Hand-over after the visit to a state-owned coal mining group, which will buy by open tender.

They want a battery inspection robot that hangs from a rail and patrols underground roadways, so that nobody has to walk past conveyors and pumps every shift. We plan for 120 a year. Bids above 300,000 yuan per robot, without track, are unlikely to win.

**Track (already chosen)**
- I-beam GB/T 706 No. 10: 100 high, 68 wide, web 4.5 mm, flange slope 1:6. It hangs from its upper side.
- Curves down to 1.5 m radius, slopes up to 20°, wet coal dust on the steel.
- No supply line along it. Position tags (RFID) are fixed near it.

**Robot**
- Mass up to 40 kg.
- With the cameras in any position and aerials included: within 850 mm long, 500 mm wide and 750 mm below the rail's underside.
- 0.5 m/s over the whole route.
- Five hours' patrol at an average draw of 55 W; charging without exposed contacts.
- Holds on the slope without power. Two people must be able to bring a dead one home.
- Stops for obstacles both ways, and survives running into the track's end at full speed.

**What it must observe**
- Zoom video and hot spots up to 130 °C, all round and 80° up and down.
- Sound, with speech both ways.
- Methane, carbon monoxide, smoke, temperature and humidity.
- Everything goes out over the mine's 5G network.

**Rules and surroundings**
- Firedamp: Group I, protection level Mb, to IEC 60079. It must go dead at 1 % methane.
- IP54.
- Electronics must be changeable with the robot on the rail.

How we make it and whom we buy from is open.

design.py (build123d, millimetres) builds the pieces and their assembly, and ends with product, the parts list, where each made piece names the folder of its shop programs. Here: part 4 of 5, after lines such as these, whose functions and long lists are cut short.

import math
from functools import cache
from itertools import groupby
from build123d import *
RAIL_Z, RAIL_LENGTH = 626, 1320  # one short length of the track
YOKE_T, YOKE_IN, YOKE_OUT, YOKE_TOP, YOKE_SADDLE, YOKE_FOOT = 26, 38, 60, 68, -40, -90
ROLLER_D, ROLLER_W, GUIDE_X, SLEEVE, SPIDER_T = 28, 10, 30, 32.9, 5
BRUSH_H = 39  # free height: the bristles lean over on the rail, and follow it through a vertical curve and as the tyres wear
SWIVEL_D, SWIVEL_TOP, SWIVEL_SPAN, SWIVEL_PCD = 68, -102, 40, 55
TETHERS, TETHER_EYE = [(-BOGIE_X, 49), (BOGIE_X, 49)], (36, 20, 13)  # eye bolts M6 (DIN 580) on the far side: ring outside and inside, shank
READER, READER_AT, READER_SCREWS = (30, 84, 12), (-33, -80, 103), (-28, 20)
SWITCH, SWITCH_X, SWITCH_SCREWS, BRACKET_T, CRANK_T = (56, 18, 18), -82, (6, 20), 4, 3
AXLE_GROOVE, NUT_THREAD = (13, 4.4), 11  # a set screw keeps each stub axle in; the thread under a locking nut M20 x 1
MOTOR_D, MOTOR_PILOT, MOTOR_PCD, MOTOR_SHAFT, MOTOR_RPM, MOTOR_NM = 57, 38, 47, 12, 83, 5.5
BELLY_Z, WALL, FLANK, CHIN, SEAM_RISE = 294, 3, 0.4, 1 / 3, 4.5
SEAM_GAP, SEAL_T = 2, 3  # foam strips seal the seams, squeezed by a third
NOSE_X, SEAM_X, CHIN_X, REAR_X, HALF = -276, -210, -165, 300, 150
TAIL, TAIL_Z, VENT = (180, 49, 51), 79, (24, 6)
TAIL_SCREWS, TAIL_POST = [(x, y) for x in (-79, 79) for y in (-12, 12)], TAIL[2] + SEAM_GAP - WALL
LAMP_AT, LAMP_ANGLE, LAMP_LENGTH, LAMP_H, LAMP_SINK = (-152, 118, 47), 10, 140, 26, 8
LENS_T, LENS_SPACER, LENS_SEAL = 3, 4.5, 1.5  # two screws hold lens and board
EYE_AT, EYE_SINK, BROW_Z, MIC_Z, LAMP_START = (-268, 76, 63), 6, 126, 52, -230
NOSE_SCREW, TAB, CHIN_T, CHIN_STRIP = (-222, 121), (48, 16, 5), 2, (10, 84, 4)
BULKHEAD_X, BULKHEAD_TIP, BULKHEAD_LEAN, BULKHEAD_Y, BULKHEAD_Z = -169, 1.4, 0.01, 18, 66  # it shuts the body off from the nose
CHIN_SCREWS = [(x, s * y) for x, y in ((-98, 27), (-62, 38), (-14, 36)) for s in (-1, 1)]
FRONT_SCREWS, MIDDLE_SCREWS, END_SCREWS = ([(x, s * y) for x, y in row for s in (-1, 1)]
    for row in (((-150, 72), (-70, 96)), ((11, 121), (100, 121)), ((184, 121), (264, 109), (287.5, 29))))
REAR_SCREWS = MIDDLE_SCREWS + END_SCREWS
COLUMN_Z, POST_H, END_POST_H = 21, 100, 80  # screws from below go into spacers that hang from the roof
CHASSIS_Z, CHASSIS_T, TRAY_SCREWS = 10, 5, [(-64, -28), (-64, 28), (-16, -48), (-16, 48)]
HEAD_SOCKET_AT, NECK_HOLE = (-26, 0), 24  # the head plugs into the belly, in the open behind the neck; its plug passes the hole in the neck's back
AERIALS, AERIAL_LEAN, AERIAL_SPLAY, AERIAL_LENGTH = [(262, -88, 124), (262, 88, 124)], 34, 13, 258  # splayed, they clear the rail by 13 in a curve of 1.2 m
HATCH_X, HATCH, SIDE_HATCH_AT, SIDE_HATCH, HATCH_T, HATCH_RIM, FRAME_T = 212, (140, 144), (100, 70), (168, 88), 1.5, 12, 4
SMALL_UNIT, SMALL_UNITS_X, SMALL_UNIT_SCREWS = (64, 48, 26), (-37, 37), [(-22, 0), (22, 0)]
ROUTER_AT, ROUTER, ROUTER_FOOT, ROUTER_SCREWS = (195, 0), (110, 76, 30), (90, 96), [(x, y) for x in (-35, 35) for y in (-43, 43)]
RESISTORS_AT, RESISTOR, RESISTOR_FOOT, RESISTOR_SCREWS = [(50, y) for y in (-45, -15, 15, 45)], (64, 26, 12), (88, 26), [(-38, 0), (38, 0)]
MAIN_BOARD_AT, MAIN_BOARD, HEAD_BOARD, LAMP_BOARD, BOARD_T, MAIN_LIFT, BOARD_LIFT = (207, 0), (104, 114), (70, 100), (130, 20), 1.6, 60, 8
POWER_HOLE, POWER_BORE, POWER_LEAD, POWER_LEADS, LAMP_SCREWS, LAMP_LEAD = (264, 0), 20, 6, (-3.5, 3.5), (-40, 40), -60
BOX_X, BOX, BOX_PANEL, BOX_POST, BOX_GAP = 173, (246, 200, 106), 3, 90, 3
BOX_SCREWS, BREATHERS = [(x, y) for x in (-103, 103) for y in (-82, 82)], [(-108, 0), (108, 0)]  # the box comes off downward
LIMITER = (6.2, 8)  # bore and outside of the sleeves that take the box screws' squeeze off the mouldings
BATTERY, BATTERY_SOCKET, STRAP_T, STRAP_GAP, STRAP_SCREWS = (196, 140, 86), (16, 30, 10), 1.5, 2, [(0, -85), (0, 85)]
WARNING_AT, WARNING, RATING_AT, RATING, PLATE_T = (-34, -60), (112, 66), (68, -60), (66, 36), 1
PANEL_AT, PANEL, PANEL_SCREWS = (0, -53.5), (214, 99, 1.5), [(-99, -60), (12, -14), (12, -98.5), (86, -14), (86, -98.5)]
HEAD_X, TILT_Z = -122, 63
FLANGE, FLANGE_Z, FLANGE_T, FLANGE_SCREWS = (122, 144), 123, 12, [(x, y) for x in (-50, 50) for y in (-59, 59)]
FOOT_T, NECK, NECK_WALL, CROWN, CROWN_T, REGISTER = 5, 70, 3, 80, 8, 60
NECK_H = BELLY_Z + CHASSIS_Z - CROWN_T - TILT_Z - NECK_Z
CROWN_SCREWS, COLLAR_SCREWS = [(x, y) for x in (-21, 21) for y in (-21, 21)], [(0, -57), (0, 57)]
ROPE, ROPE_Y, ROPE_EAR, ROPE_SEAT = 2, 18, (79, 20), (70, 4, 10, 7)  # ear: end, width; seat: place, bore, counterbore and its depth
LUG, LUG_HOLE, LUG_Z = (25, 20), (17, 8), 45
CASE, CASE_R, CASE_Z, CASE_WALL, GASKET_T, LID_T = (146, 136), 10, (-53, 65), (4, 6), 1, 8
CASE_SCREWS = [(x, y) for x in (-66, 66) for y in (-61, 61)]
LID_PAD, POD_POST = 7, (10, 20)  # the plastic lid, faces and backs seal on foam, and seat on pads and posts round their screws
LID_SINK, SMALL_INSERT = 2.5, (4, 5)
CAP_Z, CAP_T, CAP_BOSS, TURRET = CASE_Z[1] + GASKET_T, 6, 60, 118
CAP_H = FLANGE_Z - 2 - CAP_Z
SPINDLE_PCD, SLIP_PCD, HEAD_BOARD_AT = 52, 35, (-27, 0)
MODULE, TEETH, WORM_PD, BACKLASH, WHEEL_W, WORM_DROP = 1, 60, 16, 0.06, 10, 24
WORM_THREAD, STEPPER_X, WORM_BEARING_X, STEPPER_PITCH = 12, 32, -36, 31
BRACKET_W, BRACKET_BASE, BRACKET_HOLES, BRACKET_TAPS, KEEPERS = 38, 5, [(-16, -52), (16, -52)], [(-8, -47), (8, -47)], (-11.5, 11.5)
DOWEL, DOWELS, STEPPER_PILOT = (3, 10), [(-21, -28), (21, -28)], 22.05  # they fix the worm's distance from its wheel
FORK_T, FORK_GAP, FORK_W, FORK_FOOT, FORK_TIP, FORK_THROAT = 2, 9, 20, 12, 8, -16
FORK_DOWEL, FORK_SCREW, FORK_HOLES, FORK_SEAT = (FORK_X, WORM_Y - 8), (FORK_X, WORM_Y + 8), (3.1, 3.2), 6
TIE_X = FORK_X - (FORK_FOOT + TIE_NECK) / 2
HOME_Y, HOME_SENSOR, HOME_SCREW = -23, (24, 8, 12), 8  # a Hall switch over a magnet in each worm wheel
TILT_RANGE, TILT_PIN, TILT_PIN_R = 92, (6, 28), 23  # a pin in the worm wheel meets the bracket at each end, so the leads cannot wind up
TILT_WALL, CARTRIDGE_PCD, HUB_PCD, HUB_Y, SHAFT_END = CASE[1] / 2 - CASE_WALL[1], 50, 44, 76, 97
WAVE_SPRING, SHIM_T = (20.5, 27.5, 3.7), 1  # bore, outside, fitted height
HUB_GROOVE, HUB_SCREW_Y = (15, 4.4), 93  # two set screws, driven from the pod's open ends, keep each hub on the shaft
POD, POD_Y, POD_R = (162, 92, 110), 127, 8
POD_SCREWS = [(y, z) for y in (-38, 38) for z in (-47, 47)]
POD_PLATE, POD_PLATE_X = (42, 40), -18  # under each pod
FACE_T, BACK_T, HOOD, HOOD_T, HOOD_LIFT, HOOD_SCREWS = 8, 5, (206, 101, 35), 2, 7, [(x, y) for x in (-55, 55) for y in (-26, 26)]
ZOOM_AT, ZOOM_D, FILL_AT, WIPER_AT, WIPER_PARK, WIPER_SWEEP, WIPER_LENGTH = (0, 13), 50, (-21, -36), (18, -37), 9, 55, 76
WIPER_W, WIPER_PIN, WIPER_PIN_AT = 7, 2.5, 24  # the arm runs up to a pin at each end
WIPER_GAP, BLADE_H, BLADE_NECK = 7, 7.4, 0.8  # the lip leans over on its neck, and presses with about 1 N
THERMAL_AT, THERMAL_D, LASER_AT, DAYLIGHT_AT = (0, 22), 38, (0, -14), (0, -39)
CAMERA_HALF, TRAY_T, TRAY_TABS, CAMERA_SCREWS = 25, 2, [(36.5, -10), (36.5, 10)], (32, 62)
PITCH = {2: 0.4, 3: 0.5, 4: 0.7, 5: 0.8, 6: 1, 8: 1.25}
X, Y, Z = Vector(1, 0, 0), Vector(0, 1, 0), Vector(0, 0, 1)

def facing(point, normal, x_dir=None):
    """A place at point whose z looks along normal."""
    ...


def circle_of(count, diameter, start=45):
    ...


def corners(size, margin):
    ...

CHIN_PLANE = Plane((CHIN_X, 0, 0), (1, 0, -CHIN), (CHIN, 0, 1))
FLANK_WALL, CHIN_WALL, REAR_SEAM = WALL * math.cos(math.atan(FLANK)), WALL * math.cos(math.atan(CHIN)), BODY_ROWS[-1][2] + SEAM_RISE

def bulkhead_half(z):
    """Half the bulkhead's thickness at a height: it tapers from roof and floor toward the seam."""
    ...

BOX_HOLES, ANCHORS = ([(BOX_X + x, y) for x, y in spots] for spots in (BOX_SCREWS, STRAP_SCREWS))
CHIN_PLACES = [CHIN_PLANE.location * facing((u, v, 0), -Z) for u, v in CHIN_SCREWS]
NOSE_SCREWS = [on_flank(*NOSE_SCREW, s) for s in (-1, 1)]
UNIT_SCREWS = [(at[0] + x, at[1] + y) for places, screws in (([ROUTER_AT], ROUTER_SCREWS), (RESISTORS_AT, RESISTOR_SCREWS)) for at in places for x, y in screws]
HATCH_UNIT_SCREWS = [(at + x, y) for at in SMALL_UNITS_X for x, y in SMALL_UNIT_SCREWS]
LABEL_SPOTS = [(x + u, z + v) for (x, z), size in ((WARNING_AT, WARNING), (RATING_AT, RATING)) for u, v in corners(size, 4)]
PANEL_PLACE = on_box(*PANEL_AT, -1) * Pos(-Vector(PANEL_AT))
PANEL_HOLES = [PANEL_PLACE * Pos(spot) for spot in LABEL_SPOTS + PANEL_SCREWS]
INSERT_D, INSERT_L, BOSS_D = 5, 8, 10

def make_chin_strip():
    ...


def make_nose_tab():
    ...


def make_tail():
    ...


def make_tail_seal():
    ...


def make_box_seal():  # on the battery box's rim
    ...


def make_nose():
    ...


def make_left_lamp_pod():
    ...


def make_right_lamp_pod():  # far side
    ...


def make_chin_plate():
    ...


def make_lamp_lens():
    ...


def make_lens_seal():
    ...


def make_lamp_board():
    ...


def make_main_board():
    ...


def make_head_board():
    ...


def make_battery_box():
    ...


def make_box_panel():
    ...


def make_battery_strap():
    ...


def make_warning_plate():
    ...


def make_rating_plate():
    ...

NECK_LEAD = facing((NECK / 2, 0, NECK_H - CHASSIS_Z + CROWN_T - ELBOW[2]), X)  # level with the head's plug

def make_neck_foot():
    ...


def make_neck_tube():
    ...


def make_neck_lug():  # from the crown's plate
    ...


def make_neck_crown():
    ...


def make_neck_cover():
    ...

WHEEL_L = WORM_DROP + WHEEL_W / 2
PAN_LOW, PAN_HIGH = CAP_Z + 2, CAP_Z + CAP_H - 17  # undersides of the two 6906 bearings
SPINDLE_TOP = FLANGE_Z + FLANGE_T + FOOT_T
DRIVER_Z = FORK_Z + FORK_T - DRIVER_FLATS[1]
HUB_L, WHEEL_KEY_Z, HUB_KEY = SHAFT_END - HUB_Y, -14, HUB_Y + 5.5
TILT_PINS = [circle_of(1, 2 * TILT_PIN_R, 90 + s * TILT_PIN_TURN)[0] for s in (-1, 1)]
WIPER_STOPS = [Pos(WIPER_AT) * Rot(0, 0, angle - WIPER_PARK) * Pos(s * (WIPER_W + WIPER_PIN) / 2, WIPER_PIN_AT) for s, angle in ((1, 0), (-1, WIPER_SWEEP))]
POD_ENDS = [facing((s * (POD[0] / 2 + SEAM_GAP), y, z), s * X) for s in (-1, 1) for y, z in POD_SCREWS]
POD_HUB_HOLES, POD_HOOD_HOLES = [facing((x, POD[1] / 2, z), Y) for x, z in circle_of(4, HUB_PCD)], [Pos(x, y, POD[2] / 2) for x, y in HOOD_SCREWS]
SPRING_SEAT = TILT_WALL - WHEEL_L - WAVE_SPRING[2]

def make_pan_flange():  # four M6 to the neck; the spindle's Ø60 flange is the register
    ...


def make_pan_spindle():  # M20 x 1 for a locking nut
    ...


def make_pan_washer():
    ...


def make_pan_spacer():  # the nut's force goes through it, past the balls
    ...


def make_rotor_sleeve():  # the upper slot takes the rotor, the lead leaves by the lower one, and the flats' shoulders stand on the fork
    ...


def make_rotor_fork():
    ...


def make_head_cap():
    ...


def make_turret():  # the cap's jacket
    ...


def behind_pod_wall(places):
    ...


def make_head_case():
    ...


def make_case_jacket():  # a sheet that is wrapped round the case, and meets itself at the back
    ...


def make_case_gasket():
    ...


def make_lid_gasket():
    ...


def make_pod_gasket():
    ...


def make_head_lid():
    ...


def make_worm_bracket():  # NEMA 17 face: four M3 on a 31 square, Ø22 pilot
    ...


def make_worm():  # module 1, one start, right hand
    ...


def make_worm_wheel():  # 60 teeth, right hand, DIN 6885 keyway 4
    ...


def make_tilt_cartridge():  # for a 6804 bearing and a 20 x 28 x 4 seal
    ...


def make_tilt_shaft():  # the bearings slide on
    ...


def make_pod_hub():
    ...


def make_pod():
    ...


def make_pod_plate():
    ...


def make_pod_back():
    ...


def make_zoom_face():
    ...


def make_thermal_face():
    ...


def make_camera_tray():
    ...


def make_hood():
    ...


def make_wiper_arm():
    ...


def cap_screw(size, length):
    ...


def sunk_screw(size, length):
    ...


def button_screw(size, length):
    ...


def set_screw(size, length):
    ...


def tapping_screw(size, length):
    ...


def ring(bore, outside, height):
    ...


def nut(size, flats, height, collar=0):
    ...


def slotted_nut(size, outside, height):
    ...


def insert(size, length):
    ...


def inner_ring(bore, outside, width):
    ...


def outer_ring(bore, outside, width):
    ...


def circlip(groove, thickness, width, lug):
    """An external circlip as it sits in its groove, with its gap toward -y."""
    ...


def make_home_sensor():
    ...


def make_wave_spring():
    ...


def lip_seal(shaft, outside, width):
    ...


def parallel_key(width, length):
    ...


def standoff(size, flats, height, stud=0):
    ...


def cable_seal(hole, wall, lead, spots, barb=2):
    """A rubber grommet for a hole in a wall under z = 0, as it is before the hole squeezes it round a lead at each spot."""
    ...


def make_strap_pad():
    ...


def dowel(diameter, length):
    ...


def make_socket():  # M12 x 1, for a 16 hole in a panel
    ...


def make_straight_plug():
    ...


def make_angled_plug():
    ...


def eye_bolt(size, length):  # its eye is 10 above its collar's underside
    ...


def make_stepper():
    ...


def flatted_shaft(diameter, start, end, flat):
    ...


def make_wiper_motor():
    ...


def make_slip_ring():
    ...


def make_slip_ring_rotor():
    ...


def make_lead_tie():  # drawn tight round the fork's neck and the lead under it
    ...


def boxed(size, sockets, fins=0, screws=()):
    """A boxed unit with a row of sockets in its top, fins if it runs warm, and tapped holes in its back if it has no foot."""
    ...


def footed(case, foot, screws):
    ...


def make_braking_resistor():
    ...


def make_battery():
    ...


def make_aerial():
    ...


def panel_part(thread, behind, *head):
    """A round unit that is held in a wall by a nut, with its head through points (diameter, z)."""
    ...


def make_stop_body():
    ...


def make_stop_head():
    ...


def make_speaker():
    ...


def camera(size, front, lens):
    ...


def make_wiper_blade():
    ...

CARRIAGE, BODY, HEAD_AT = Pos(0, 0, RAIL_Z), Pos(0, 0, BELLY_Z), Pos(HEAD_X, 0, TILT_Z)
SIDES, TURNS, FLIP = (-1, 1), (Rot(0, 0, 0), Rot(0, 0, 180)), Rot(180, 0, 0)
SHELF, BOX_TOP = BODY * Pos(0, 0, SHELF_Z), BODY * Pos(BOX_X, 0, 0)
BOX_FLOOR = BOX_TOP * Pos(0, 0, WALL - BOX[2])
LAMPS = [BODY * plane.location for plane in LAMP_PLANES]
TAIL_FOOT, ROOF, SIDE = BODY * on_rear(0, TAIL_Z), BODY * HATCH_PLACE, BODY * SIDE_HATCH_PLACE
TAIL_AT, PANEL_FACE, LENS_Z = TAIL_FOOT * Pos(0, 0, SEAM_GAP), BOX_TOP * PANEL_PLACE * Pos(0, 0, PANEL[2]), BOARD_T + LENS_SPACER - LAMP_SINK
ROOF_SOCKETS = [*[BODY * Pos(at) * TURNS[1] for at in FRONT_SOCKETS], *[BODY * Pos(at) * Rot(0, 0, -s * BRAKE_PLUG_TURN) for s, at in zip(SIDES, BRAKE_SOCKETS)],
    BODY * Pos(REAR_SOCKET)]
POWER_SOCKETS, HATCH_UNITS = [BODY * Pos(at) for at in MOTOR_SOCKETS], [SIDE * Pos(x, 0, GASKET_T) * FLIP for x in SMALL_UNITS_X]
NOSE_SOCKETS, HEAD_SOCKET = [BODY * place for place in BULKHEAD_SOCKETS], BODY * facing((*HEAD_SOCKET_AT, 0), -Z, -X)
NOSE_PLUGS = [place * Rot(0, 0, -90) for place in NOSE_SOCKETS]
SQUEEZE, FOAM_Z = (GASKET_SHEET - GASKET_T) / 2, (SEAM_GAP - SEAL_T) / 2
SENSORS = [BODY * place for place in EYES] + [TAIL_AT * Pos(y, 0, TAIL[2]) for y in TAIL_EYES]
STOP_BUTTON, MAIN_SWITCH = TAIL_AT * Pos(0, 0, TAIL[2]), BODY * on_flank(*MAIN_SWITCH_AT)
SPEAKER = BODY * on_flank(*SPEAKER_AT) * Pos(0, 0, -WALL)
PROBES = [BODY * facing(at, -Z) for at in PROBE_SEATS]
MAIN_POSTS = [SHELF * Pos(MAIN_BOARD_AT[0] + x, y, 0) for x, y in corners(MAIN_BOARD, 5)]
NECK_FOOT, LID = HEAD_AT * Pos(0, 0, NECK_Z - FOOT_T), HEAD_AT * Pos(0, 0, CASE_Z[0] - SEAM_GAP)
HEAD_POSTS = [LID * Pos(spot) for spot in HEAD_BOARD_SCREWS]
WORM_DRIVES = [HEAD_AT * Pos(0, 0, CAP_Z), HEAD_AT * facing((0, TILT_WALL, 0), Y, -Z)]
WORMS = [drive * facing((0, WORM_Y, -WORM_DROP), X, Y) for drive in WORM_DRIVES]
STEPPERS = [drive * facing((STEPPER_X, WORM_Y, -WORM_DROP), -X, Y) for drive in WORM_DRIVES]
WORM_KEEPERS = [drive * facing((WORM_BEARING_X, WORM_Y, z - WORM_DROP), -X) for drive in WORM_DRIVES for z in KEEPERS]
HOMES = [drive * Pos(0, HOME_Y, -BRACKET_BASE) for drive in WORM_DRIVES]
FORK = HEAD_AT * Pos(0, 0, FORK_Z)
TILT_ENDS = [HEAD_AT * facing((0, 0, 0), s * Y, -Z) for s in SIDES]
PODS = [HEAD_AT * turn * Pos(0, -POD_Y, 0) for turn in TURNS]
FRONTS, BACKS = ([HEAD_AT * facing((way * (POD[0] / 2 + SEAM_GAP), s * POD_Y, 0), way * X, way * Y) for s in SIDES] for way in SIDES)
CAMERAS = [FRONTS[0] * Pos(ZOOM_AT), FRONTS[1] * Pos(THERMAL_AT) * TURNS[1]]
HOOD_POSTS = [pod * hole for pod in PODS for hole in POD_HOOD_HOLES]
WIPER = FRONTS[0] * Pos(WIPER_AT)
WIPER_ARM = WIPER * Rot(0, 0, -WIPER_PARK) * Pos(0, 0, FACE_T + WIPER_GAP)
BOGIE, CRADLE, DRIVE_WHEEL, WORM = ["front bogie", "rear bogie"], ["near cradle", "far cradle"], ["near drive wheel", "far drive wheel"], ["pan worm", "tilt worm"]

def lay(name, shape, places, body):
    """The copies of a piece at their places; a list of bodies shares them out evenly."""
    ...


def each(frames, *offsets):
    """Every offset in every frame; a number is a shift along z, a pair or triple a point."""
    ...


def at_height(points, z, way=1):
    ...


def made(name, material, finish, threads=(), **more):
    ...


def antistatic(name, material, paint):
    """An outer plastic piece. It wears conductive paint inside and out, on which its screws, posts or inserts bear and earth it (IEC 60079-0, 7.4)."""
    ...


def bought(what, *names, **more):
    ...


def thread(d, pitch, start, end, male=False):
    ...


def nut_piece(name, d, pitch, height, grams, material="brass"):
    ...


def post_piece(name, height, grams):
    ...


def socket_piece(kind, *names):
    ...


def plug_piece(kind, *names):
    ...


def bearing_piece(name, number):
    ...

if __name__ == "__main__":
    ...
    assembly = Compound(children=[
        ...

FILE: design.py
        *lay("Cover screw", button_screw(4, 20), each(BODY, *at_height(FRONT_SCREWS + REAR_SCREWS, 9, -1)), "frame"),  # Cover screw
        *lay("Tail", make_tail(), TAIL_AT, "frame"),  # Tail
        *lay("Tail seal", make_tail_seal(), TAIL_AT, "frame"),  # Tail seal
        *lay("Tail post", standoff(4, 7, TAIL_POST, 8), each(TAIL_FOOT, *TAIL_SCREWS), "frame"),  # Tail post
        *lay("Tail nut", nut(4, 7, 3.2, 1.8), each(TAIL_FOOT, *at_height(TAIL_SCREWS, -WALL, -1)), "frame"),  # Tail nut
        *lay("Tail washer", ring(4.3, 9, 0.8), each(TAIL_AT, *at_height(TAIL_SCREWS, TAIL[2])), "frame"),  # Tail washer
        *lay("Tail screw", button_screw(4, 12), each(TAIL_AT, *at_height(TAIL_SCREWS, TAIL[2] + 0.8)), "frame"),  # Tail screw
        *lay("Left lamp pod", make_left_lamp_pod(), BODY, "frame"),  # Left lamp pod
        *lay("Right lamp pod", make_right_lamp_pod(), BODY, "frame"),  # Right lamp pod
        *lay("Nose tab", make_nose_tab(), each(each(BODY, *NOSE_SCREWS), (TAB[0] / 2 - 8, 0, -FLANK_WALL)), "frame"),  # Nose tab
        *lay("Nose", make_nose(), BODY, "frame"),  # Nose
        *lay("Nose washer", ring(4.3, 12, 1), each(BODY, *NOSE_SCREWS), "frame"),  # Nose washer
        *lay("Nose screw", button_screw(4, 10), each(each(BODY, *NOSE_SCREWS), 1), "frame"),  # Nose screw
        *lay("Chin plate", make_chin_plate(), BODY * CHIN_PLANE.location, "frame"),  # Chin plate
        *lay("Chin screw", button_screw(3, 10), each(each(BODY, *CHIN_PLACES), CHIN_T), "frame"),  # Chin screw
        *lay("Chin nut", nut(3, 5.5, 2.4, 1.6), each(each(BODY, *CHIN_PLACES[:4]), facing((0, 0, -CHIN_WALL), -Z)), "frame"),  # Chin nut
        *lay("Chin strip", make_chin_strip(), BODY * CHIN_PLANE.location * facing((CHIN_SCREWS[4][0], 0, CHIN_WALL), -Z), "frame"),  # Chin strip
        *lay("Lamp board", make_lamp_board(), each(LAMPS, -LAMP_SINK), "frame"),  # Lamp board
        *lay("Lens spacer", ring(2.4, 4, LENS_SPACER), each(LAMPS, *[(x, 0, LENS_Z - LENS_SPACER) for x in LAMP_SCREWS]), "frame"),  # Lens spacer
        *lay("Lens seal", make_lens_seal(), each(LAMPS, -LENS_T), "frame"),  # Lens seal
        *lay("Lamp lens", make_lamp_lens(), each(LAMPS, LENS_Z), "frame"),  # Lamp lens
        *lay("Lamp washer", ring(2.7, 6, 0.5), each(LAMPS, *[(x, 0, LENS_Z + LENS_T) for x in LAMP_SCREWS]), "frame"),  # Lamp washer
        *lay("Lamp screw", tapping_screw(2.2, 16), each(LAMPS, *[(x, 0, LENS_Z + LENS_T + 0.5) for x in LAMP_SCREWS]), "frame"),  # Lamp screw
        *lay("Obstacle sensor", panel_part(18, 22, (24, 0), (24, 2), (21, 3)), SENSORS, "frame"),  # Obstacle sensor
        *lay("Obstacle sensor nut", nut(18, 24, 4), each(SENSORS, facing((0, 0, -WALL), -Z)), "frame"),  # Obstacle sensor nut
        *lay("Microphone", ring(0, 9.7, 4.5), BODY * facing((NOSE_X + WALL, 0, MIC_Z), X), "frame"),  # Microphone
        *lay("Speaker", make_speaker(), SPEAKER, "frame"),  # Speaker
        *lay("Stop button body", make_stop_body(), STOP_BUTTON, "frame"),  # Stop button body
        *lay("Stop button head", make_stop_head(), STOP_BUTTON, "stop button"),  # Stop button head
        *lay("Main switch", panel_part(16, 20, (20, 0), (20, 1), (17, 2)), MAIN_SWITCH, "frame"),  # Main switch
        *lay("Switch nut", nut(16, 19, 3), each([STOP_BUTTON, MAIN_SWITCH], facing((0, 0, -WALL), -Z)), "frame"),  # Switch nut
        *lay("Roof socket", make_socket(), ROOF_SOCKETS, "frame"),  # Roof socket
        *lay("Roof socket nut", nut(16, 19, 3), each(ROOF_SOCKETS, facing((0, 0, -WALL), -Z)), "frame"),  # Roof socket nut
        *lay("Carriage plug", make_angled_plug(), ROOF_SOCKETS[:4], "frame"),  # Carriage plug
        *lay("Rear switch plug", make_straight_plug(), ROOF_SOCKETS[4], "frame"),  # Rear switch plug
        *lay("Motor socket", make_socket(), POWER_SOCKETS, "frame"),  # Motor socket
        *lay("Motor socket nut", nut(16, 19, 3), each(POWER_SOCKETS, facing((0, 0, -WALL), -Z)), "frame"),  # Motor socket nut
        *lay("Motor plug", make_angled_plug(), POWER_SOCKETS, "frame"),  # Motor plug
        *lay("Nose socket", make_socket(), NOSE_SOCKETS, "frame"),  # Nose socket
        *lay("Nose socket nut", nut(16, 19, 3), each(NOSE_SOCKETS, facing((0, 0, -2 * bulkhead_half(BULKHEAD_Z + 9)), -Z)), "frame"),  # Nose socket nut
        *lay("Nose plug", make_angled_plug(), NOSE_PLUGS, "frame"),  # Nose plug
        *lay("Head socket", make_socket(), HEAD_SOCKET, "frame"),  # Head socket
        *lay("Head socket nut", nut(16, 19, 3), HEAD_SOCKET * facing((0, 0, -WALL), -Z), "frame"),  # Head socket nut
        *lay("Head plug", make_angled_plug(), HEAD_SOCKET, "frame"),  # Head plug
        *lay("Aerial", make_aerial(), [BODY * Pos(at) * Rot(0, 0, s * AERIAL_SPLAY) for s, at in zip(SIDES, AERIALS)], "frame"),  # Aerial
        *lay("Aerial nut", nut(12, 15, 3), each(each(BODY, *AERIALS), facing((0, 0, -WALL), -Z)), "frame"),  # Aerial nut
        *lay("Gas probe", panel_part(12, 13, (26, 0), (26, 14), (23, 15), (23, 21), (19, 23)), PROBES[0], "frame"),  # Gas probe
        *lay("Climate probe", panel_part(12, 13, (17, 0), (17, 5), (14, 6), (14, 22), (10, 25)), PROBES[1], "frame"),  # Climate probe
        *lay("Smoke probe", panel_part(12, 13, (28, 0), (28, 6), (25, 6), (25, 22), (28, 22), (28, 26), (24, 28)), PROBES[2], "frame"),  # Smoke probe
        *lay("Probe nut", nut(12, 15, 3), each(PROBES, facing((0, 0, -WALL), -Z)), "frame"),  # Probe nut

        *lay("5G terminal", footed(boxed(ROUTER, 6, 5), ROUTER_FOOT, ROUTER_SCREWS), SHELF * Pos(ROUTER_AT), "frame"),  # 5G terminal
        *lay("Braking resistor", make_braking_resistor(), each(SHELF, *RESISTORS_AT), "frame"),  # Braking resistor
        *lay("Unit screw", cap_screw(4, 8), each(SHELF, *at_height(UNIT_SCREWS, 2)), "frame"),  # Unit screw
        *lay("Network switch", boxed(SMALL_UNIT, 4, 0, SMALL_UNIT_SCREWS), HATCH_UNITS[0], "frame"),  # Network switch
        *lay("Gas and smoke module", boxed(SMALL_UNIT, 4, 2, SMALL_UNIT_SCREWS), HATCH_UNITS[1], "frame"),  # Gas and smoke module
        *lay("Hatch unit washer", ring(4.3, 9, 0.8), each(SIDE, *at_height(HATCH_UNIT_SCREWS, GASKET_T + HATCH_T)), "frame"),  # Hatch unit washer
        *lay("Hatch unit screw", button_screw(4, 8), each(SIDE, *at_height(HATCH_UNIT_SCREWS, GASKET_T + HATCH_T + 0.8)), "frame"),  # Hatch unit screw
        *lay("Main board", make_main_board(), SHELF * Pos(*MAIN_BOARD_AT, MAIN_LIFT), "frame"),  # Main board
        *lay("Main board post", standoff(3, 5.5, MAIN_LIFT, 5), MAIN_POSTS, "frame"),  # Main board post
        *lay("Board standoff", standoff(3, 5.5, BOARD_LIFT, 4), HEAD_POSTS, "pan"),  # Board standoff
        *lay("Board screw", button_screw(3, 6), each(MAIN_POSTS, MAIN_LIFT + BOARD_T) + each(HEAD_POSTS, BOARD_LIFT + BOARD_T), ["frame", "pan"]),  # Board screw
        *lay("Battery box", make_battery_box(), BOX_TOP, "frame"),  # Battery box
        *lay("Box seal", make_box_seal(), each(BOX_TOP, -BOX_GAP), "frame"),  # Box seal
        *lay("Box breather", ring(0, 4.8, WALL), each(BOX_TOP, *at_height(BREATHERS, -BOX[2])), "frame"),  # Box breather
        *lay("Box post", standoff(6, 10, BOX_POST), each(BOX_TOP, *at_height(BOX_SCREWS, -BOX_POST)), "frame"),  # Box post
        *lay("Post screw", cap_screw(6, 25), each(SHELF, *BOX_HOLES), "frame"),  # Post screw
        *lay("Tray limiter", ring(*LIMITER, CHASSIS_Z), each(BODY, *BOX_HOLES, *ANCHORS), "frame"),  # Tray limiter
        *lay("Box limiter", ring(*LIMITER, WALL), each(BOX_TOP, *at_height(BOX_SCREWS, -BOX_POST, -1)), "frame"),  # Box limiter
        *lay("Box washer", ring(6.4, 12, 1.6), each(BOX_TOP, *at_height(BOX_SCREWS, -BOX_POST - WALL, -1)), "frame"),  # Box washer
        *lay("Box screw", button_screw(6, 12), each(BOX_TOP, *at_height(BOX_SCREWS, -BOX_POST - WALL - 1.6, -1)), "frame"),  # Box screw
        *lay("Battery", make_battery(), BOX_FLOOR, "frame"),  # Battery
        *lay("Battery strap", make_battery_strap(), BOX_FLOOR, "frame"),  # Battery strap
        *lay("Strap pad", make_strap_pad(), BOX_FLOOR * facing((0, 0, BATTERY[2] + STRAP_GAP), -Z), "frame"),  # Strap pad
        *lay("Strap insert", insert(4, INSERT_L), each(BOX_FLOOR, *at_height(STRAP_SCREWS, 10)), "frame"),  # Strap insert
        *lay("Strap screw", eye_bolt(4, 9), each(BOX_FLOOR, *at_height(STRAP_SCREWS, 10 + STRAP_T)), "frame"),  # Strap screw
        *lay("Lanyard anchor", eye_bolt(6, 14), each(BODY, *at_height(ANCHORS, 0, -1)), "frame"),  # Lanyard anchor
        *lay("Box panel", make_box_panel(), BOX_TOP * PANEL_PLACE, "frame"),  # Box panel
        *lay("Warning plate", make_warning_plate(), PANEL_FACE * Pos(WARNING_AT), "frame"),  # Warning plate
        *lay("Rating plate", make_rating_plate(), PANEL_FACE * Pos(RATING_AT), "frame"),  # Rating plate
        *lay("Plate screw", button_screw(3, 10), each(PANEL_FACE, *at_height(LABEL_SPOTS, PLATE_T), *PANEL_SCREWS), "frame"),  # Plate screw
        *lay("Plate nut", nut(3, 5.5, 2.4, 1.6), each(each(BOX_TOP, *PANEL_HOLES), facing((0, 0, -WALL), -Z)), "frame"),  # Plate nut

        *lay("Neck foot", make_neck_foot(), NECK_FOOT, "frame"),  # Neck foot
        *lay("Neck tube", make_neck_tube(), each(NECK_FOOT, FOOT_T), "frame"),  # Neck tube
        *lay("Neck crown", make_neck_crown(), each(NECK_FOOT, FOOT_T + NECK_H), "frame"),  # Neck crown
        *lay("Neck lug", make_neck_lug(), each(NECK_FOOT, (NECK / 2, ROPE_Y, LUG_Z)), "frame"),  # Neck lug
        *lay("Head lead seal", cable_seal(NECK_HOLE, NECK_WALL, 6, [(0, 0)]), NECK_FOOT * Pos(0, 0, FOOT_T) * NECK_LEAD, "frame"),  # Head lead seal
        *lay("Crown screw", cap_screw(6, 14), each(SHELF * Pos(HEAD_X, 0, 0), *CROWN_SCREWS), "frame"),  # Crown screw
        *lay("Neck cover", make_neck_cover(), each(NECK_FOOT, FOOT_T), "frame"),  # Neck cover
        *lay("Neck insert", insert(4, INSERT_L), each(NECK_FOOT, *at_height(COLLAR_SCREWS, FOOT_T, -1)), "frame"),  # Neck insert
        *lay("Neck screw", sunk_screw(4, 12), each(NECK_FOOT, *at_height(COLLAR_SCREWS, 0, -1)), "frame"),  # Neck screw
        *lay("Flange screw", cap_screw(6, 16), each(NECK_FOOT, *at_height(FLANGE_SCREWS, FOOT_T)), "frame"),  # Flange screw
        *lay("Pan flange", make_pan_flange(), each(HEAD_AT, FLANGE_Z), "frame"),  # Pan flange
        *lay("Pan spindle", make_pan_spindle(), HEAD_AT, "frame"),  # Pan spindle
        *lay("Spindle screw", cap_screw(4, 16), each(HEAD_AT, *at_height(circle_of(4, SPINDLE_PCD), SPINDLE_TOP)), "frame"),  # Spindle screw
        *lay("Slip ring", make_slip_ring(), each(HEAD_AT, SPINDLE_TOP), "frame"),  # Slip ring
        *lay("Slip ring rotor", make_slip_ring_rotor(), each(HEAD_AT, SPINDLE_TOP), "pan"),  # Slip ring rotor
        *lay("Slip ring screw", button_screw(3, 8), each(HEAD_AT, *at_height(circle_of(3, SLIP_PCD, 0), SPINDLE_TOP + 2.5)), "frame"),  # Slip ring screw
        *lay("Rotor sleeve", make_rotor_sleeve(), each(HEAD_AT, DRIVER_Z), "pan"),  # Rotor sleeve
        *lay("Rotor fork", make_rotor_fork(), FORK, "pan"),  # Rotor fork
        *lay("Fork dowel", dowel(*DOWEL), FORK * facing((*FORK_DOWEL, FORK_T + FORK_SEAT), -Z), "pan"),  # Fork dowel
        *lay("Fork screw", button_screw(3, 8), FORK * facing((*FORK_SCREW, 0), -Z), "pan"),  # Fork screw
        *lay("Lead tie", make_lead_tie(), FORK * Pos(TIE_X, 0, 0), "pan"),  # Lead tie
        *lay("Pan bearing inner", inner_ring(30, 47, 9), each(HEAD_AT, PAN_LOW, PAN_HIGH), "frame"),  # Pan bearing inner
        *lay("Pan bearing outer", outer_ring(30, 47, 9), each(HEAD_AT, PAN_LOW, PAN_HIGH), "pan"),  # Pan bearing outer
        *lay("Pan spacer", make_pan_spacer(), each(HEAD_AT, PAN_LOW + 9), "frame"),  # Pan spacer
        *lay("Pan seal", lip_seal(35, 47, 7), each(HEAD_AT, CAP_Z + CAP_H - 7), "pan"),  # Pan seal
        *lay("Pan washer", make_pan_washer(), WORM_DRIVES[0], "frame"),  # Pan washer
        *lay("Pan nut", slotted_nut(20, 32, 9.6), WORM_DRIVES[0] * facing((0, 0, -WHEEL_L), -Z), "frame"),  # Pan nut
        *lay("Worm wheel", make_worm_wheel(), WORM_DRIVES, ["frame", "tilt"]),  # Worm wheel
        *lay("Worm wheel key", parallel_key(4, 16), each(WORM_DRIVES, (7.5, 0, WHEEL_KEY_Z)), ["frame", "tilt"]),  # Worm wheel key
        *lay("Tilt stop pin", dowel(*TILT_PIN), each(WORM_DRIVES[1], *at_height(TILT_PINS, -WHEEL_L)), "tilt"),  # Tilt stop pin
        *lay("Worm bracket", make_worm_bracket(), WORM_DRIVES, "pan"),  # Worm bracket
        *lay("Bracket dowel", dowel(*DOWEL), each(WORM_DRIVES, *at_height(DOWELS, CASE_WALL[1] - DOWEL[1])), "pan"),  # Bracket dowel
        *lay("Pan bracket screw", cap_screw(4, 12), each(WORM_DRIVES[0], *at_height(BRACKET_HOLES, -BRACKET_BASE, -1)), "pan"),  # Pan bracket screw
        *lay("Tilt bracket screw", sunk_screw(4, 12), each(WORM_DRIVES[1], *at_height(BRACKET_TAPS, CASE_WALL[1])), "pan"),  # Tilt bracket screw
        *lay("Worm", make_worm(), WORMS, WORM),  # Worm
        *lay("Worm set screw", set_screw(3, 4), each(WORMS, facing((-6, 0, STEPPER_X - 12), -X)), WORM),  # Worm set screw
        *lay("Worm bearing inner", inner_ring(8, 16, 5), each(WORMS, WORM_BEARING_X), WORM),  # Worm bearing inner
        *lay("Worm bearing outer", outer_ring(8, 16, 5), each(WORMS, WORM_BEARING_X), "pan"),  # Worm bearing outer
        *lay("Worm circlip", circlip(7.6, 0.8, 1.5, 2.2), each(WORMS, WORM_BEARING_X - 0.8), WORM),  # Worm circlip
        *lay("Keeper washer", ring(3.2, 9, 1), WORM_KEEPERS, "pan"),  # Keeper washer
        *lay("Keeper screw", button_screw(3, 8), each(WORM_KEEPERS, 1), "pan"),  # Keeper screw
        *lay("Stepper", make_stepper(), STEPPERS, "pan"),  # Stepper
        *lay("Stepper shaft", flatted_shaft(5, -16, 22, 15), STEPPERS, WORM),  # Stepper shaft
        *lay("Stepper screw", button_screw(3, 8), each(STEPPERS, *at_height(corners((STEPPER_PITCH, STEPPER_PITCH), 0), 5)), "pan"),  # Stepper screw
        *lay("Home sensor", make_home_sensor(), HOMES, "pan"),  # Home sensor
        *lay("Home sensor screw", cap_screw(3, 10), each(HOMES, facing((HOME_SCREW, 0, 6 - HOME_SENSOR[2]), -Z)), "pan"),  # Home sensor screw
        *lay("Home magnet", ring(0, 4, 2), each(WORM_DRIVES, (0, HOME_Y, WHEEL_W - WHEEL_L - 2)), ["frame", "tilt"]),  # Home magnet
        *lay("Head cap", make_head_cap(), WORM_DRIVES[0], "pan"),  # Head cap
        *lay("Turret", make_turret(), WORM_DRIVES[0], "pan"),  # Turret
        *lay("Cap screw", cap_screw(4, 16), each(WORM_DRIVES[0], *at_height(CASE_SCREWS, CAP_T)), "pan"),  # Cap screw
        *lay("Head case", make_head_case(), HEAD_AT, "pan"),  # Head case
        *lay("Case jacket", make_case_jacket(), HEAD_AT, "pan"),  # Case jacket
        *lay("Case gasket", make_case_gasket(), each(HEAD_AT, CASE_Z[1] - SQUEEZE), "pan"),  # Case gasket
        *lay("Lid gasket", make_lid_gasket(), each(LID, FOAM_Z), "pan"),  # Lid gasket
        *lay("Head lid", make_head_lid(), LID, "pan"),  # Head lid
        *lay("Lid insert", insert(3, SMALL_INSERT[1]), HEAD_POSTS, "pan"),  # Lid insert
        *lay("Lid screw", button_screw(4, 16), each(LID, *at_height(CASE_SCREWS, LID_SINK - LID_T, -1)), "pan"),  # Lid screw
        *lay("Head board", make_head_board(), LID * Pos(*HEAD_BOARD_AT, BOARD_LIFT), "pan"),  # Head board
        *lay("Tilt cartridge", make_tilt_cartridge(), each(TILT_ENDS, TILT_WALL), "pan"),  # Tilt cartridge
        *lay("Cartridge screw", sunk_screw(4, 12), each(TILT_ENDS, *at_height(circle_of(4, CARTRIDGE_PCD), TILT_WALL + 13)), "pan"),  # Cartridge screw
        *lay("Tilt seal", lip_seal(20, 28, 4), each(TILT_ENDS, facing((0, 0, TILT_WALL + 11.5), -Z)), "pan"),  # Tilt seal
        *lay("Tilt bearing inner", inner_ring(20, 32, 7), each(TILT_ENDS, TILT_WALL), "tilt"),  # Tilt bearing inner
        *lay("Tilt bearing outer", outer_ring(20, 32, 7), each(TILT_ENDS, TILT_WALL), "pan"),  # Tilt bearing outer
        *lay("Tilt shaft", make_tilt_shaft(), TILT_ENDS[1], "tilt"),  # Tilt shaft
        *lay("Tilt shim", ring(20.1, 28, SHIM_T), each(TILT_ENDS[1], SPRING_SEAT - SHIM_T), "tilt"),  # Tilt shim
        *lay("Tilt wave spring", make_wave_spring(), each(TILT_ENDS[1], SPRING_SEAT), "tilt"),  # Tilt wave spring
        *lay("Hub key", parallel_key(4, 8), each(TILT_ENDS, (6, 0, HUB_KEY)), "tilt"),  # Hub key
        *lay("Pod hub", make_pod_hub(), each(TILT_ENDS, HUB_Y), "tilt"),  # Pod hub
        *lay("Hub screw", sunk_screw(4, 16), each(TILT_ENDS, *at_height(circle_of(4, HUB_PCD), HUB_Y, -1)), "tilt"),  # Hub screw
        *lay("Hub set screw", set_screw(4, 8), each(TILT_ENDS, *[facing((0, s * (HUB_GROOVE[0] / 2 + 8), HUB_SCREW_Y), s * Y) for s in SIDES]), "tilt"),  # Hub set screw
        *lay("Pod", make_pod(), PODS, "tilt"),  # Pod
        *lay("Hub washer", ring(4.3, 12, 1), each(PODS, *behind_pod_wall(POD_HUB_HOLES)), "tilt"),  # Hub washer
        *lay("Hub nut", nut(4, 7, 3.2, 1.8), each(each(PODS, *behind_pod_wall(POD_HUB_HOLES)), 1), "tilt"),  # Hub nut
        *lay("Pod post", ring(4, *POD_POST), each(each(PODS, *POD_ENDS), -POD_POST[1]), "tilt"),  # Pod post
        *lay("Pod plate", make_pod_plate(), each(HEAD_AT, *at_height([(POD_PLATE_X, s * POD_Y) for s in SIDES], -POD[2] / 2, -1)), "tilt"),  # Pod plate
        *lay("Pod gasket", make_pod_gasket(), each(FRONTS + BACKS, FOAM_Z - SEAM_GAP), "tilt"),  # Pod gasket
        *lay("Pod back", make_pod_back(), BACKS, "tilt"),  # Pod back
        *lay("Back screw", button_screw(4, 12), each(BACKS, *at_height(POD_SCREWS, BACK_T)), "tilt"),  # Back screw
        *lay("Zoom face", make_zoom_face(), FRONTS[0], "tilt"),  # Zoom face
        *lay("Thermal face", make_thermal_face(), FRONTS[1], "tilt"),  # Thermal face
        *lay("Face insert", insert(3, SMALL_INSERT[1]), each(CAMERAS, *at_height(TRAY_TABS, 0, -1)), "tilt"),  # Face insert
        *lay("Face screw", sunk_screw(4, 16), each(FRONTS, *at_height(POD_SCREWS, FACE_T)), "tilt"),  # Face screw
        *lay("Glass window", ring(0, ZOOM_D - 0.2, 3), each(CAMERAS[0], FACE_T - 3), "tilt"),  # Glass window
        *lay("Germanium window", ring(0, THERMAL_D - 0.2, 3), each(CAMERAS[1], FACE_T - 3), "tilt"),  # Germanium window
        *lay("Camera tray", make_camera_tray(), CAMERAS, "tilt"),  # Camera tray
        *lay("Camera tray screw", cap_screw(3, 6), each(CAMERAS, *at_height(TRAY_TABS, -TRAY_T, -1)), "tilt"),  # Camera tray screw
        *lay("Zoom camera", camera((2 * CAMERA_HALF, 60, 88), 12, 44), CAMERAS[0], "tilt"),  # Zoom camera
        *lay("Thermal camera", camera((2 * CAMERA_HALF, 44, 54), 22, 32), CAMERAS[1], "tilt"),  # Thermal camera
        *lay("Camera screw", button_screw(3, 6), each(CAMERAS, *[facing((CAMERA_HALF + TRAY_T, 0, -z), X) for z in CAMERA_SCREWS]), "tilt"),  # Camera screw
        *lay("Fill lamp", panel_part(22, 14, (19.9, 0), (19.9, FACE_T)), FRONTS[0] * Pos(FILL_AT), "tilt"),  # Fill lamp
        *lay("Aiming laser", panel_part(22, 24, (19.9, 0), (19.9, FACE_T - 1)), FRONTS[1] * Pos(LASER_AT), "tilt"),  # Aiming laser
        *lay("Light sensor", panel_part(10, 8, (7.9, 0), (7.9, FACE_T)), FRONTS[1] * Pos(DAYLIGHT_AT), "tilt"),  # Light sensor
        *lay("Wiper motor", make_wiper_motor(), WIPER, "tilt"),  # Wiper motor
        *lay("Wiper motor shaft", flatted_shaft(4, -10.2, FACE_T + WIPER_GAP + 6, 7), WIPER * Rot(0, 0, 90 - WIPER_PARK), "wiper"),  # Wiper motor shaft
        *lay("Wiper motor screw", sunk_screw(2, 12), each(WIPER, *at_height(circle_of(3, 17, 90), FACE_T)), "tilt"),  # Wiper motor screw
        *lay("Wiper stop pin", dowel(WIPER_PIN, 20), each(FRONTS[0], *WIPER_STOPS), "tilt"),  # Wiper stop pin
        *lay("Wiper arm", make_wiper_arm(), WIPER_ARM, "wiper"),  # Wiper arm
        *lay("Wiper set screw", set_screw(3, 6), WIPER_ARM * facing((0, -7.5, 3), -Y), "wiper"),  # Wiper set screw
        *lay("Wiper blade", make_wiper_blade(), WIPER_ARM, "wiper"),  # Wiper blade
        *lay("Hood standoff", standoff(4, 7, HOOD_LIFT, 10), HOOD_POSTS, "tilt"),  # Hood standoff
        *lay("Hood nut", nut(4, 7, 3.2, 1.8), each(PODS, *behind_pod_wall(POD_HOOD_HOLES)), "tilt"),  # Hood nut
        *lay("Hood", make_hood(), each(PODS, POD[2] / 2 + HOOD_LIFT), "tilt"),  # Hood
        *lay("Hood screw", button_screw(4, 6), each(HOOD_POSTS, HOOD_LIFT + HOOD_T), "tilt"),  # Hood screw
    ])

    ALU, SHEET, STAINLESS, STEEL, S355, PLASTIC = "aluminium 6061-T6", "aluminium 5052-H32", "stainless steel 303", "mild steel S235", "structural steel S355", "PC-ABS V0"
    STAINLESS_SHEET, PRINTED = "stainless steel 304", "PA12"
    # The printed pieces are sintered from flame-retardant powder. The tyres are of a static-dissipative grade, under 1 gigaohm (IEC 60079-0)
    YELLOW, GREY, DARK, WHITE, BLACK, BRIGHT, AMBER = "#e9be1e paint", "#4a4c4f paint", "#2c2f30 paint", "#eeeef2 paint", "#17181a paint", "stainless steel", "#9a5630 plastic"
    travel_motor = (f"brushless planetary gear motor 57 mm, 12 V 60 W, 36:1, {MOTOR_RPM} rpm, {MOTOR_NM} N m, steel case, two windings with a potted CAN driver of 12 V 3 A"
        " each, encoder, spring brake of 0.4 N m with a release lever that springs back, sealed IP65, Ex ib mb I")
    stepper = "NEMA stepper motor 17, 42 x 20, D shaft 5, 0.14 N m, 1 A, potted with clamp diodes, Ex ib I"
    wiper_motor = "planetary gear motor 22 mm, 12 V 2 W, 30 rpm, 0.3 N m, sealed shaft, Ex ib I"
    slip_ring = "capsule slip ring 22 mm, 12 ways of 2 A and Ethernet, rotor with two drive flats"
    roller, stop_button = "polyurethane-coated track roller bearing 8 x 28 x 10", "latching emergency stop button, mushroom 30, panel 16, 2 NC, 5 A"
    king_seat, pan_nut = SWIVEL_TOP - 24 - SWIVEL_SPAN - YOKE_SADDLE - SPIDER_T, CAP_Z - WHEEL_L
    tapped_at = lambda d, points, start, end: [thread(d, PITCH[d], (x, y, start), (x, y, end)) for x, y in points]
    camera_threads = [thread(3, 0.5, (CAMERA_HALF, 0, -z), (CAMERA_HALF - 5, 0, -z)) for z in CAMERA_SCREWS]
    pieces = {
        **bought(f"hot-rolled I-beam No. 10 GB/T 706, {RAIL_LENGTH} long, ends drilled", "Rail", material=STEEL, finish="#43484c paint", grams=14830),
        **made("Stop bracket", S355, DARK), **made("Striker", STEEL, DARK), **made("Yoke", S355, BLACK), **made("Roller plate", STEEL, BLACK), **made("Deck", S355, DARK),
        **made("King pin", STAINLESS, BRIGHT, [thread(20, 1, king_seat - NUT_THREAD, king_seat, True)]), **made("Stub axle", "alloy steel 42CrMo4", "zinc steel"),
        **made("Swivel collar", STAINLESS, BRIGHT), **made("Swivel spacer", STAINLESS, BRIGHT), **made("Swivel housing", ALU, "aluminium"),
        **antistatic("Swivel jacket", PRINTED, GREY),
        **made("Load wheel", STAINLESS, BRIGHT), **made("Load tyre", "TPU", AMBER), **made("Drive wheel", "steel C45", BLACK), **made("Drive tyre", "TPU", AMBER),
        **{name: made("Roller sleeve", STAINLESS, BRIGHT)["Roller sleeve"] for name in ("Guide sleeve", "Limit sleeve")}, **made("Spring guide", STAINLESS, BRIGHT),
        **made("Limit collar", STAINLESS, BRIGHT),
        **antistatic("Bogie fairing", PLASTIC, YELLOW), **made("Reader bracket", S355, BLACK), **made("Switch bracket", S355, BLACK),
        **made("Tower", ALU, DARK), **made("Motor mount", ALU, DARK), **made("Left cheek", SHEET, DARK), **made("Right cheek", SHEET, DARK),
        **made("Wheel housing", ALU, "aluminium"), **made("Wheel shaft", STAINLESS, BRIGHT), **made("Wheel spacer", STAINLESS, BRIGHT),
        **made("Clamp spring", "spring steel", "zinc steel"),
        **antistatic("Left drive cover", PLASTIC, YELLOW), **antistatic("Right drive cover", PLASTIC, YELLOW),
        **made("Chassis", SHEET, "aluminium"), **made("Pillar", STAINLESS, BRIGHT),
        **antistatic("Front tray", PLASTIC, YELLOW), **antistatic("Rear tray", PLASTIC, YELLOW), **antistatic("Front cover", PLASTIC, YELLOW), **antistatic("Rear cover", PLASTIC, YELLOW),
        **antistatic("Nose", PLASTIC, GREY), **antistatic("Left lamp pod", PLASTIC, GREY), **antistatic("Right lamp pod", PLASTIC, GREY), **antistatic("Tail", PLASTIC, YELLOW),
        **made("Hatch", STAINLESS_SHEET, YELLOW), **made("Hatch gasket", "silicone", "black conductive rubber"), **made("Hatch frame", SHEET, "aluminium"),
        **made("Side hatch", STAINLESS_SHEET, YELLOW), **made("Side hatch gasket", "silicone", "black conductive rubber"), **made("Side hatch frame", SHEET, "aluminium"),
        **made("Chin strip", SHEET, "aluminium"), **made("Tongue strip", SHEET, "aluminium"),
        **made("Nose tab", SHEET, "aluminium"), **antistatic("Chin plate", PLASTIC, GREY), **made("Lamp lens", "acrylic", "#fbfcff plastic"),
        **made("Lamp board", "FR4", "white plastic"), **made("Main board", "FR4", "green plastic"), **made("Head board", "FR4", "green plastic"),
        **antistatic("Battery box", PLASTIC, DARK), **made("Battery strap", SHEET, "aluminium"), **antistatic("Warning plate", PLASTIC, "#d42a30 paint"),
        **made("Rating plate", STAINLESS_SHEET, BRIGHT), **antistatic("Box panel", PLASTIC, DARK),
        **made("Neck foot", STEEL, "#c8c9cc paint"), **made("Neck tube", STEEL, "#c8c9cc paint"), **made("Neck crown", STEEL, "#c8c9cc paint"),
        **made("Neck lug", STEEL, "#c8c9cc paint"),
        **antistatic("Neck cover", PLASTIC, YELLOW),
        **made("Pan flange", STEEL, WHITE), **made("Pan spindle", STAINLESS, BRIGHT, [thread(20, 1, pan_nut - NUT_THREAD, pan_nut, True)]),
        **made("Pan washer", STAINLESS_SHEET, BRIGHT), **made("Pan spacer", STAINLESS, BRIGHT),
        **made("Rotor sleeve", "brass C360", "brass"), **made("Rotor fork", STAINLESS_SHEET, BRIGHT),
        **made("Worm wheel", "phosphor bronze", "bronze"), **made("Worm", "steel C45", "steel"), **made("Worm bracket", ALU, "aluminium"),
        **made("Head cap", ALU, "aluminium"), **made("Head case", "aluminium 6063-T6", "aluminium"),
        **antistatic("Turret", PRINTED, WHITE), **antistatic("Case jacket", PLASTIC, WHITE), **antistatic("Head lid", PRINTED, WHITE),
        **made("Case gasket", "silicone", "#d8d8d8 rubber"), **made("Lid gasket", "foam", "#d8d8d8 rubber"),
        **made("Tilt cartridge", ALU, WHITE), **made("Tilt shaft", STAINLESS, BRIGHT),
        **made("Pod hub", ALU, WHITE),
        **antistatic("Pod", PLASTIC, WHITE), **made("Pod gasket", "foam", "#d8d8d8 rubber"), **antistatic("Pod back", PLASTIC, WHITE),
        **antistatic("Hood", PLASTIC, WHITE), **antistatic("Pod plate", PLASTIC, WHITE),
        **antistatic("Zoom face", PLASTIC, BLACK), **antistatic("Thermal face", PLASTIC, BLACK), **made("Camera tray", SHEET, "aluminium"), **made("Wiper arm", STAINLESS, BRIGHT),

        **bought(travel_motor, "Travel motor", material="steel", finish="#25292a paint", grams=1380,
            threads=tapped_at(5, circle_of(4, MOTOR_PCD), 0, -10)),
        **bought(travel_motor, "Travel motor shaft", material="steel", finish="ground steel", grams=40),
        **bought(travel_motor, "Brake lever", material="steel", finish="#25292a paint", grams=35),
        **bought(stepper, "Stepper", material="laminated steel", finish="black paint", grams=126,
            threads=tapped_at(3, corners((STEPPER_PITCH, STEPPER_PITCH), 0), 0, -4.5)),
        **bought(stepper, "Stepper shaft", material=STAINLESS, finish="ground steel", grams=6),
        **bought(wiper_motor, "Wiper motor", material="steel", finish="steel", grams=72, threads=tapped_at(2, circle_of(3, 17, 90), 0, -5)),
        **bought(wiper_motor, "Wiper motor shaft", material=STAINLESS, finish="ground steel", grams=3),
        **bought(roller, "Guide roller inner", "Limit roller inner", material="bearing steel 100Cr6", finish="steel", grams=6),
        **bought(roller, "Guide roller outer", "Limit roller outer", material="steel and polyurethane", finish="#2a2a2a plastic", grams=11),
        **bought(slip_ring, "Slip ring", material="ABS", finish="black plastic", grams=32),
        **bought(slip_ring, "Slip ring rotor", material="brass", finish="brass", grams=6),
        **bought("cable tie 2.5 x 100, nylon, 80 N", "Lead tie", material="pa66", finish="natural white nylon", grams=0.3, flexible=True),
        **bought(stop_button, "Stop button body", material="PA6", finish="black plastic", grams=10, threads=[thread(16, 1, -12, 0, True)]),
        **bought(stop_button, "Stop button head", material="PA6", finish="red plastic", grams=6),
        **bearing_piece("Swivel bearing", 6004), **bearing_piece("Load bearing", 6000), **bearing_piece("Wheel bearing", 6002),
        **bearing_piece("Tilt bearing", 6804), **bearing_piece("Worm bearing", 688),
        **bought("ball bearing 6906-2RS, 30 x 47 x 9", "Pan bearing inner", material="bearing steel 100Cr6", finish="steel", grams=17),

        **bought("ball bearing 6906-2RS, 30 x 47 x 9", "Pan bearing outer", material="bearing steel 100Cr6", finish="steel", grams=29),
        **bought("rotary shaft seal 35 x 47 x 7, type A, nbr", "Pan seal", material="rubber NBR", finish="black rubber", grams=8),
        **bought("rotary shaft seal 20 x 28 x 4, type A, nbr", "Tilt seal", material="rubber NBR", finish="black rubber", grams=2),
        **bought("slotted bearing nut with nylon insert GUK M20 x 1", "Swivel nut", "Pan nut", material="steel", finish="zinc steel", grams=29,
            threads=[thread(20, 1, 0, 9.6)]),
        **bought("external circlip for a 10 shaft, 1 thick", "Axle circlip", material="spring steel", finish="blackened steel", grams=0.4),
        **bought("external circlip for an 8 shaft, 0.8 thick, small lugs", "Worm circlip", material="spring steel", finish="blackened steel", grams=0.2),
        **bought("parallel key DIN 6885 A 5 x 5 x 12", "Wheel key", material="steel C45", finish="steel", grams=2),
        **bought("parallel key DIN 6885 A 4 x 4 x 16", "Worm wheel key", material="steel C45", finish="steel", grams=2),
        **bought("parallel key DIN 6885 A 4 x 4 x 8", "Hub key", material="steel C45", finish="steel", grams=1),
        **bought("flanged composite bush 10 x 12 x 7, flange 18", "Pivot bush", material="mild steel strip with sintered bronze and PTFE lining",
            finish="steel", grams=3),
        **bought("shoulder screw ISO 7379 10 x 25, M8", "Pivot screw", material="steel", finish="steel", grams=30, threads=[thread(8, 1.25, -25, -38, True)]),
        **bought("cellular polyurethane buffer 30 x 50, stroke 30 at 600 N, one stud M8 x 20", "Buffer", material="polyurethane foam", finish="black rubber", grams=36,
            threads=[thread(8, 1.25, 0, -20, True)]),
        **bought(f"earthing brush with carbon fibre bristles, {BRUSH_H} high, stud M4", "Earth brush", material="carbon fibre bristles", finish="black plastic", grams=6,
            threads=[thread(4, 0.7, 0, -SPIDER_T, True)]),
        **bought("large washer M6, 25 x 1.5", "Wheel washer", material=STAINLESS_SHEET, finish=BRIGHT, grams=5),
        **bought("large washer ISO7093 M4, 12 x 1", "Nose washer", "Hub washer", material=STAINLESS_SHEET, finish=BRIGHT, grams=1),
        **bought("aluminium round spacer M4 x 20, threaded, outside 10", "Pod post", material="aluminium", finish="aluminium", grams=3.7,
            threads=[thread(4, 0.7, 0, POD_POST[1])]),
        **bought("large washer ISO7093 M6, 18 x 1.6", "Tether washer", material=STAINLESS_SHEET, finish=BRIGHT, grams=3),
        **bought("eye bolt M6, 75 kg, stainless A2", "Tether eye", material="stainless steel 304", finish=BRIGHT, grams=45,
            threads=[thread(6, 1, 0, -TETHER_EYE[2], True)]),
        **bought("shim ring 20 x 28 x 1, steel, DIN 988", "Tilt shim", material="steel", finish="steel", grams=2.4),
        **bought("crest-to-crest wave spring for a 20 shaft, 27.5 outside, free height 7.2, 50 N at 3.7", "Tilt wave spring", material="spring steel", finish="steel",
            grams=2),
        **bought("heavy washer DIN 7349 M3, 9 x 1", "Keeper washer", material="steel", finish="zinc steel", grams=0.4),
        **bought("hexagon standoff M3 x 8, stud 4", "Board standoff", material="brass", finish="brass", grams=2,
            threads=[thread(3, 0.5, 0, -4, True), thread(3, 0.5, BOARD_LIFT, 1.5)]),
        **bought(f"hexagon standoff M3 x {MAIN_LIFT}, stud 5", "Main board post", material="brass", finish="brass", grams=13,
            threads=[thread(3, 0.5, 0, -5, True), thread(3, 0.5, MAIN_LIFT, MAIN_LIFT - 9)]),
        **bought(f"hexagon standoff M4 x {HOOD_LIFT}, stud 10", "Hood standoff", material="brass", finish="nickel", grams=3,
            threads=[thread(4, 0.7, 0, -10, True), thread(4, 0.7, HOOD_LIFT, 1.5)]),
        **post_piece("Cover post", POST_H, 11), **post_piece("End post", END_POST_H, 9), **post_piece("Tail post", TAIL_POST, 6),
        **bought("eye bolt M4 x 9, eye 8", "Strap screw", material="stainless steel 304", finish=BRIGHT, grams=5, threads=[thread(4, 0.7, 0, -9, True)]),
        **bought("eye bolt M6 x 14, eye 8", "Lanyard anchor", material="stainless steel 304", finish=BRIGHT, grams=10, threads=[thread(6, 1, 0, -14, True)]),
        **bought("hexagon standoff M6 x 90, tapped at both ends", "Box post", material="steel", finish="zinc steel", grams=53,
            threads=[thread(6, 1, 0, 18), thread(6, 1, BOX_POST, BOX_POST - 18)]),
        **bought("compression limiter M6, 8 x 6.2 x 10", "Tray limiter", material="brass", finish="brass", grams=1.7),
        **bought("compression limiter M6, 8 x 6.2 x 3", "Box limiter", material="brass", finish="brass", grams=0.5),
        **nut_piece("Obstacle sensor nut", 18, 1, 4, 5), **nut_piece("Switch nut", 16, 1, 3, 3), **nut_piece("Roof socket nut", 16, 1.5, 3, 3),
        **nut_piece("Nose socket nut", 16, 1.5, 3, 3), **nut_piece("Head socket nut", 16, 1.5, 3, 3), **nut_piece("Motor socket nut", 16, 1.5, 3, 3),
        **nut_piece("Aerial nut", 12, 1, 3, 2), **nut_piece("Probe nut", 12, 1, 3, 2),
        **bought("self-adhesive closed-cell foam strip 3 x 3, cut to length", "Seam seal", "Cover seal", "Tray seal", "Tail seal", material="foam",
            finish="#d8b83a rubber", grams=1.5),
        **bought("self-adhesive closed-cell foam strip 3 x 3, black, cut to length", "Box seal", material="foam", finish="black rubber", grams=1),
        **bought("water-repellent felt filter plug 4.8 x 3", "Box breather", material="felt", finish="#2a2a2a rubber", grams=0.02),
        **bought("self-adhesive closed-cell foam strip 1.5 x 1.5, cut to length", "Lens seal", material="foam", finish="black rubber", grams=0.2),
        **bought("self-adhesive closed-cell foam strip 6 x 6, cut to length", "Neck seal", material="foam", finish="black rubber", grams=2),
        **bought("self-adhesive closed-cell foam strip 20 x 3, cut to length", "Strap pad", material="foam", finish="black rubber", grams=1),
        **bought("water-repellent felt filter plug 25 x 7 x 3", "Vent filter", material="felt", finish="#2a2a2a rubber", grams=0.1),
        **bought("split sealing grommet for a 20 hole, two cables of 6", "Battery lead seal", material="rubber EPDM", finish="black rubber", grams=3),
        **bought("split sealing grommet for a 24 hole, one cable of 6", "Head lead seal", material="rubber EPDM", finish="black rubber", grams=4),
        **bought("sealing grommet for a 9 hole, one cable of 3", "Lamp lead seal", material="rubber EPDM", finish="black rubber", grams=0.5),
        **bought("V-ring seal for a 16 shaft, nbr", "Pillar seal", material="rubber NBR", finish="black rubber", grams=1),
        **bought("V-ring seal for a 26.5 shaft, nbr", "Swivel seal", material="rubber NBR", finish="black rubber", grams=1.5),
        **socket_piece("8 ways of 2 A", "Roof socket", "Nose socket"), **plug_piece("angled, 8 ways of 2 A", "Carriage plug", "Nose plug"),
        **socket_piece("4 ways of 4 A", "Motor socket"), **plug_piece("angled, 4 ways of 4 A", "Motor plug"),
        **socket_piece("17 ways of 1.5 A", "Head socket"), **plug_piece("angled, 17 ways of 1.5 A", "Head plug"), **plug_piece("straight, 8 ways of 2 A", "Rear switch plug"),
        **bought("split open grommet, bore 15, for a 20 hole in 5 plate", "Grommet", material="rubber EPDM", finish="black rubber", grams=2.5),
        **bought("ultrasonic obstacle sensor M18, 12 V 0.3 W, CAN, Ex ib I", "Obstacle sensor", material="PBT-GF30", finish="#1b1b1d plastic", grams=22,
            threads=[thread(18, 1, 0, -22, True)]),
        **bought("latching on-off switch 16 mm, 36 V 2 A", "Main switch", material="stainless steel 304", finish=BRIGHT, grams=16,
            threads=[thread(16, 1, 0, -20, True)]),
        **bought("5G rod aerial 280 mm with knuckle, bulkhead M12", "Aerial", material="TPE", finish="black rubber", grams=55,
            threads=[thread(12, 1, 0, -11, True)]),
        **bought("methane and carbon monoxide probe M12, 12 V 0.5 W, Ex ib I", "Gas probe", material="stainless steel 304", finish="#1d1f22 paint", grams=45,
            threads=[thread(12, 1, 0, -13, True)]),
        **bought("temperature and humidity probe M12 with sintered cap, 12 V 0.1 W, Ex ib I", "Climate probe", material="brass", finish="brass", grams=25,
            threads=[thread(12, 1, 0, -13, True)]),
        **bought("optical smoke probe M12 with open labyrinth, 12 V 0.2 W, Ex ib I", "Smoke probe", material="PBT-GF30", finish="black plastic", grams=24,
            threads=[thread(12, 1, 0, -13, True)]),
        **bought("RFID read head 30 x 84 x 12, 12 V 1 W, RS-485, Ex ib I", "RFID reader", material="ABS", finish="#45c9a8 plastic", grams=45,
            threads=tapped_at(4, [(-3, y) for y in READER_SCREWS], 0, 8)),
        **bought("inductive travel switch 18 x 18 x 56, 12 V, NC, senses 10 from its side, Ex ib I", "Travel switch", material="PBT-GF30", finish="black plastic", grams=40,
            threads=tapped_at(4, [(x, 0) for x in SWITCH_SCREWS], 0, 8)),
        **bought("braking resistor 8.2 ohm 50 W, wire-wound, potted in a flat case, with leads", "Braking resistor", material="aluminium", finish="aluminium", grams=45),
        **bought("electret microphone 9.7 x 4.5, waterproof", "Microphone", material="aluminium", finish="aluminium", grams=1),
        **bought("loudspeaker 50 mm, 32 ohm 1 W, waterproof", "Speaker", material="steel", finish="black plastic", grams=28),
        **bought("5G terminal, 12 V 6 W, Ex ib I", "5G terminal", material="aluminium", finish="#30343a paint", grams=320),
        **bought("Ethernet switch, 5 ports, 12 V 1.5 W, Ex ib I", "Network switch", material="aluminium", finish="#30343a paint", grams=110,
            threads=tapped_at(4, SMALL_UNIT_SCREWS, 0, 8)),
        **bought("transmitter for three gas, smoke and climate probes, 12 V 1 W, RS-485, alarm contact that opens at 1 % methane, Ex ib I", "Gas and smoke module",
            material="ABS", finish="grey plastic", grams=90, threads=tapped_at(4, SMALL_UNIT_SCREWS, 0, 8)),
        **bought("LiFePO4 battery 12.8 V 24 Ah, potted in one block with its fuse, protection board, thermistor and inductive charger; limited outputs of 12 V,"
            " four of 3 A and three of 2 A, and an enable input, Ex ma [ia] [ib] I", "Battery", material="potted cells", finish="#2a5fb0 plastic", grams=3650),
        **bought("zoom camera block 5 MP 30x, 12 V 4 W, Ethernet, Ex ib I", "Zoom camera", material="aluminium", finish="#3a3c40 paint", grams=285, threads=camera_threads),
        **bought("thermal camera core 384 x 288, -20 to 150 C, 12 V 2 W, Ethernet, Ex ib I", "Thermal camera", material="aluminium", finish="#3a3c40 paint", grams=160,
            threads=camera_threads),
        **bought("toughened glass window 50 x 3", "Glass window", material="glass", finish="clear", grams=15),
        **bought("germanium window 38 x 3, coated", "Germanium window", material="germanium", finish="#2b2433 paint", grams=18),
        **bought("LED spot module 20 mm, 12 V 1 W", "Fill lamp", material="brass", finish="#f4f4ee plastic", grams=14),
        **bought("red aiming laser module 20 mm, 12 V 0.2 W", "Aiming laser", material="brass", finish="#30262a paint", grams=22),
        **bought("light sensor 8 mm", "Light sensor", material="PC", finish="#c8c8c8 plastic", grams=1),
        **bought("necked wiper rubber 5 x 7.4, 47 long", "Wiper blade", material="rubber EPDM", finish="black rubber", grams=0.8),
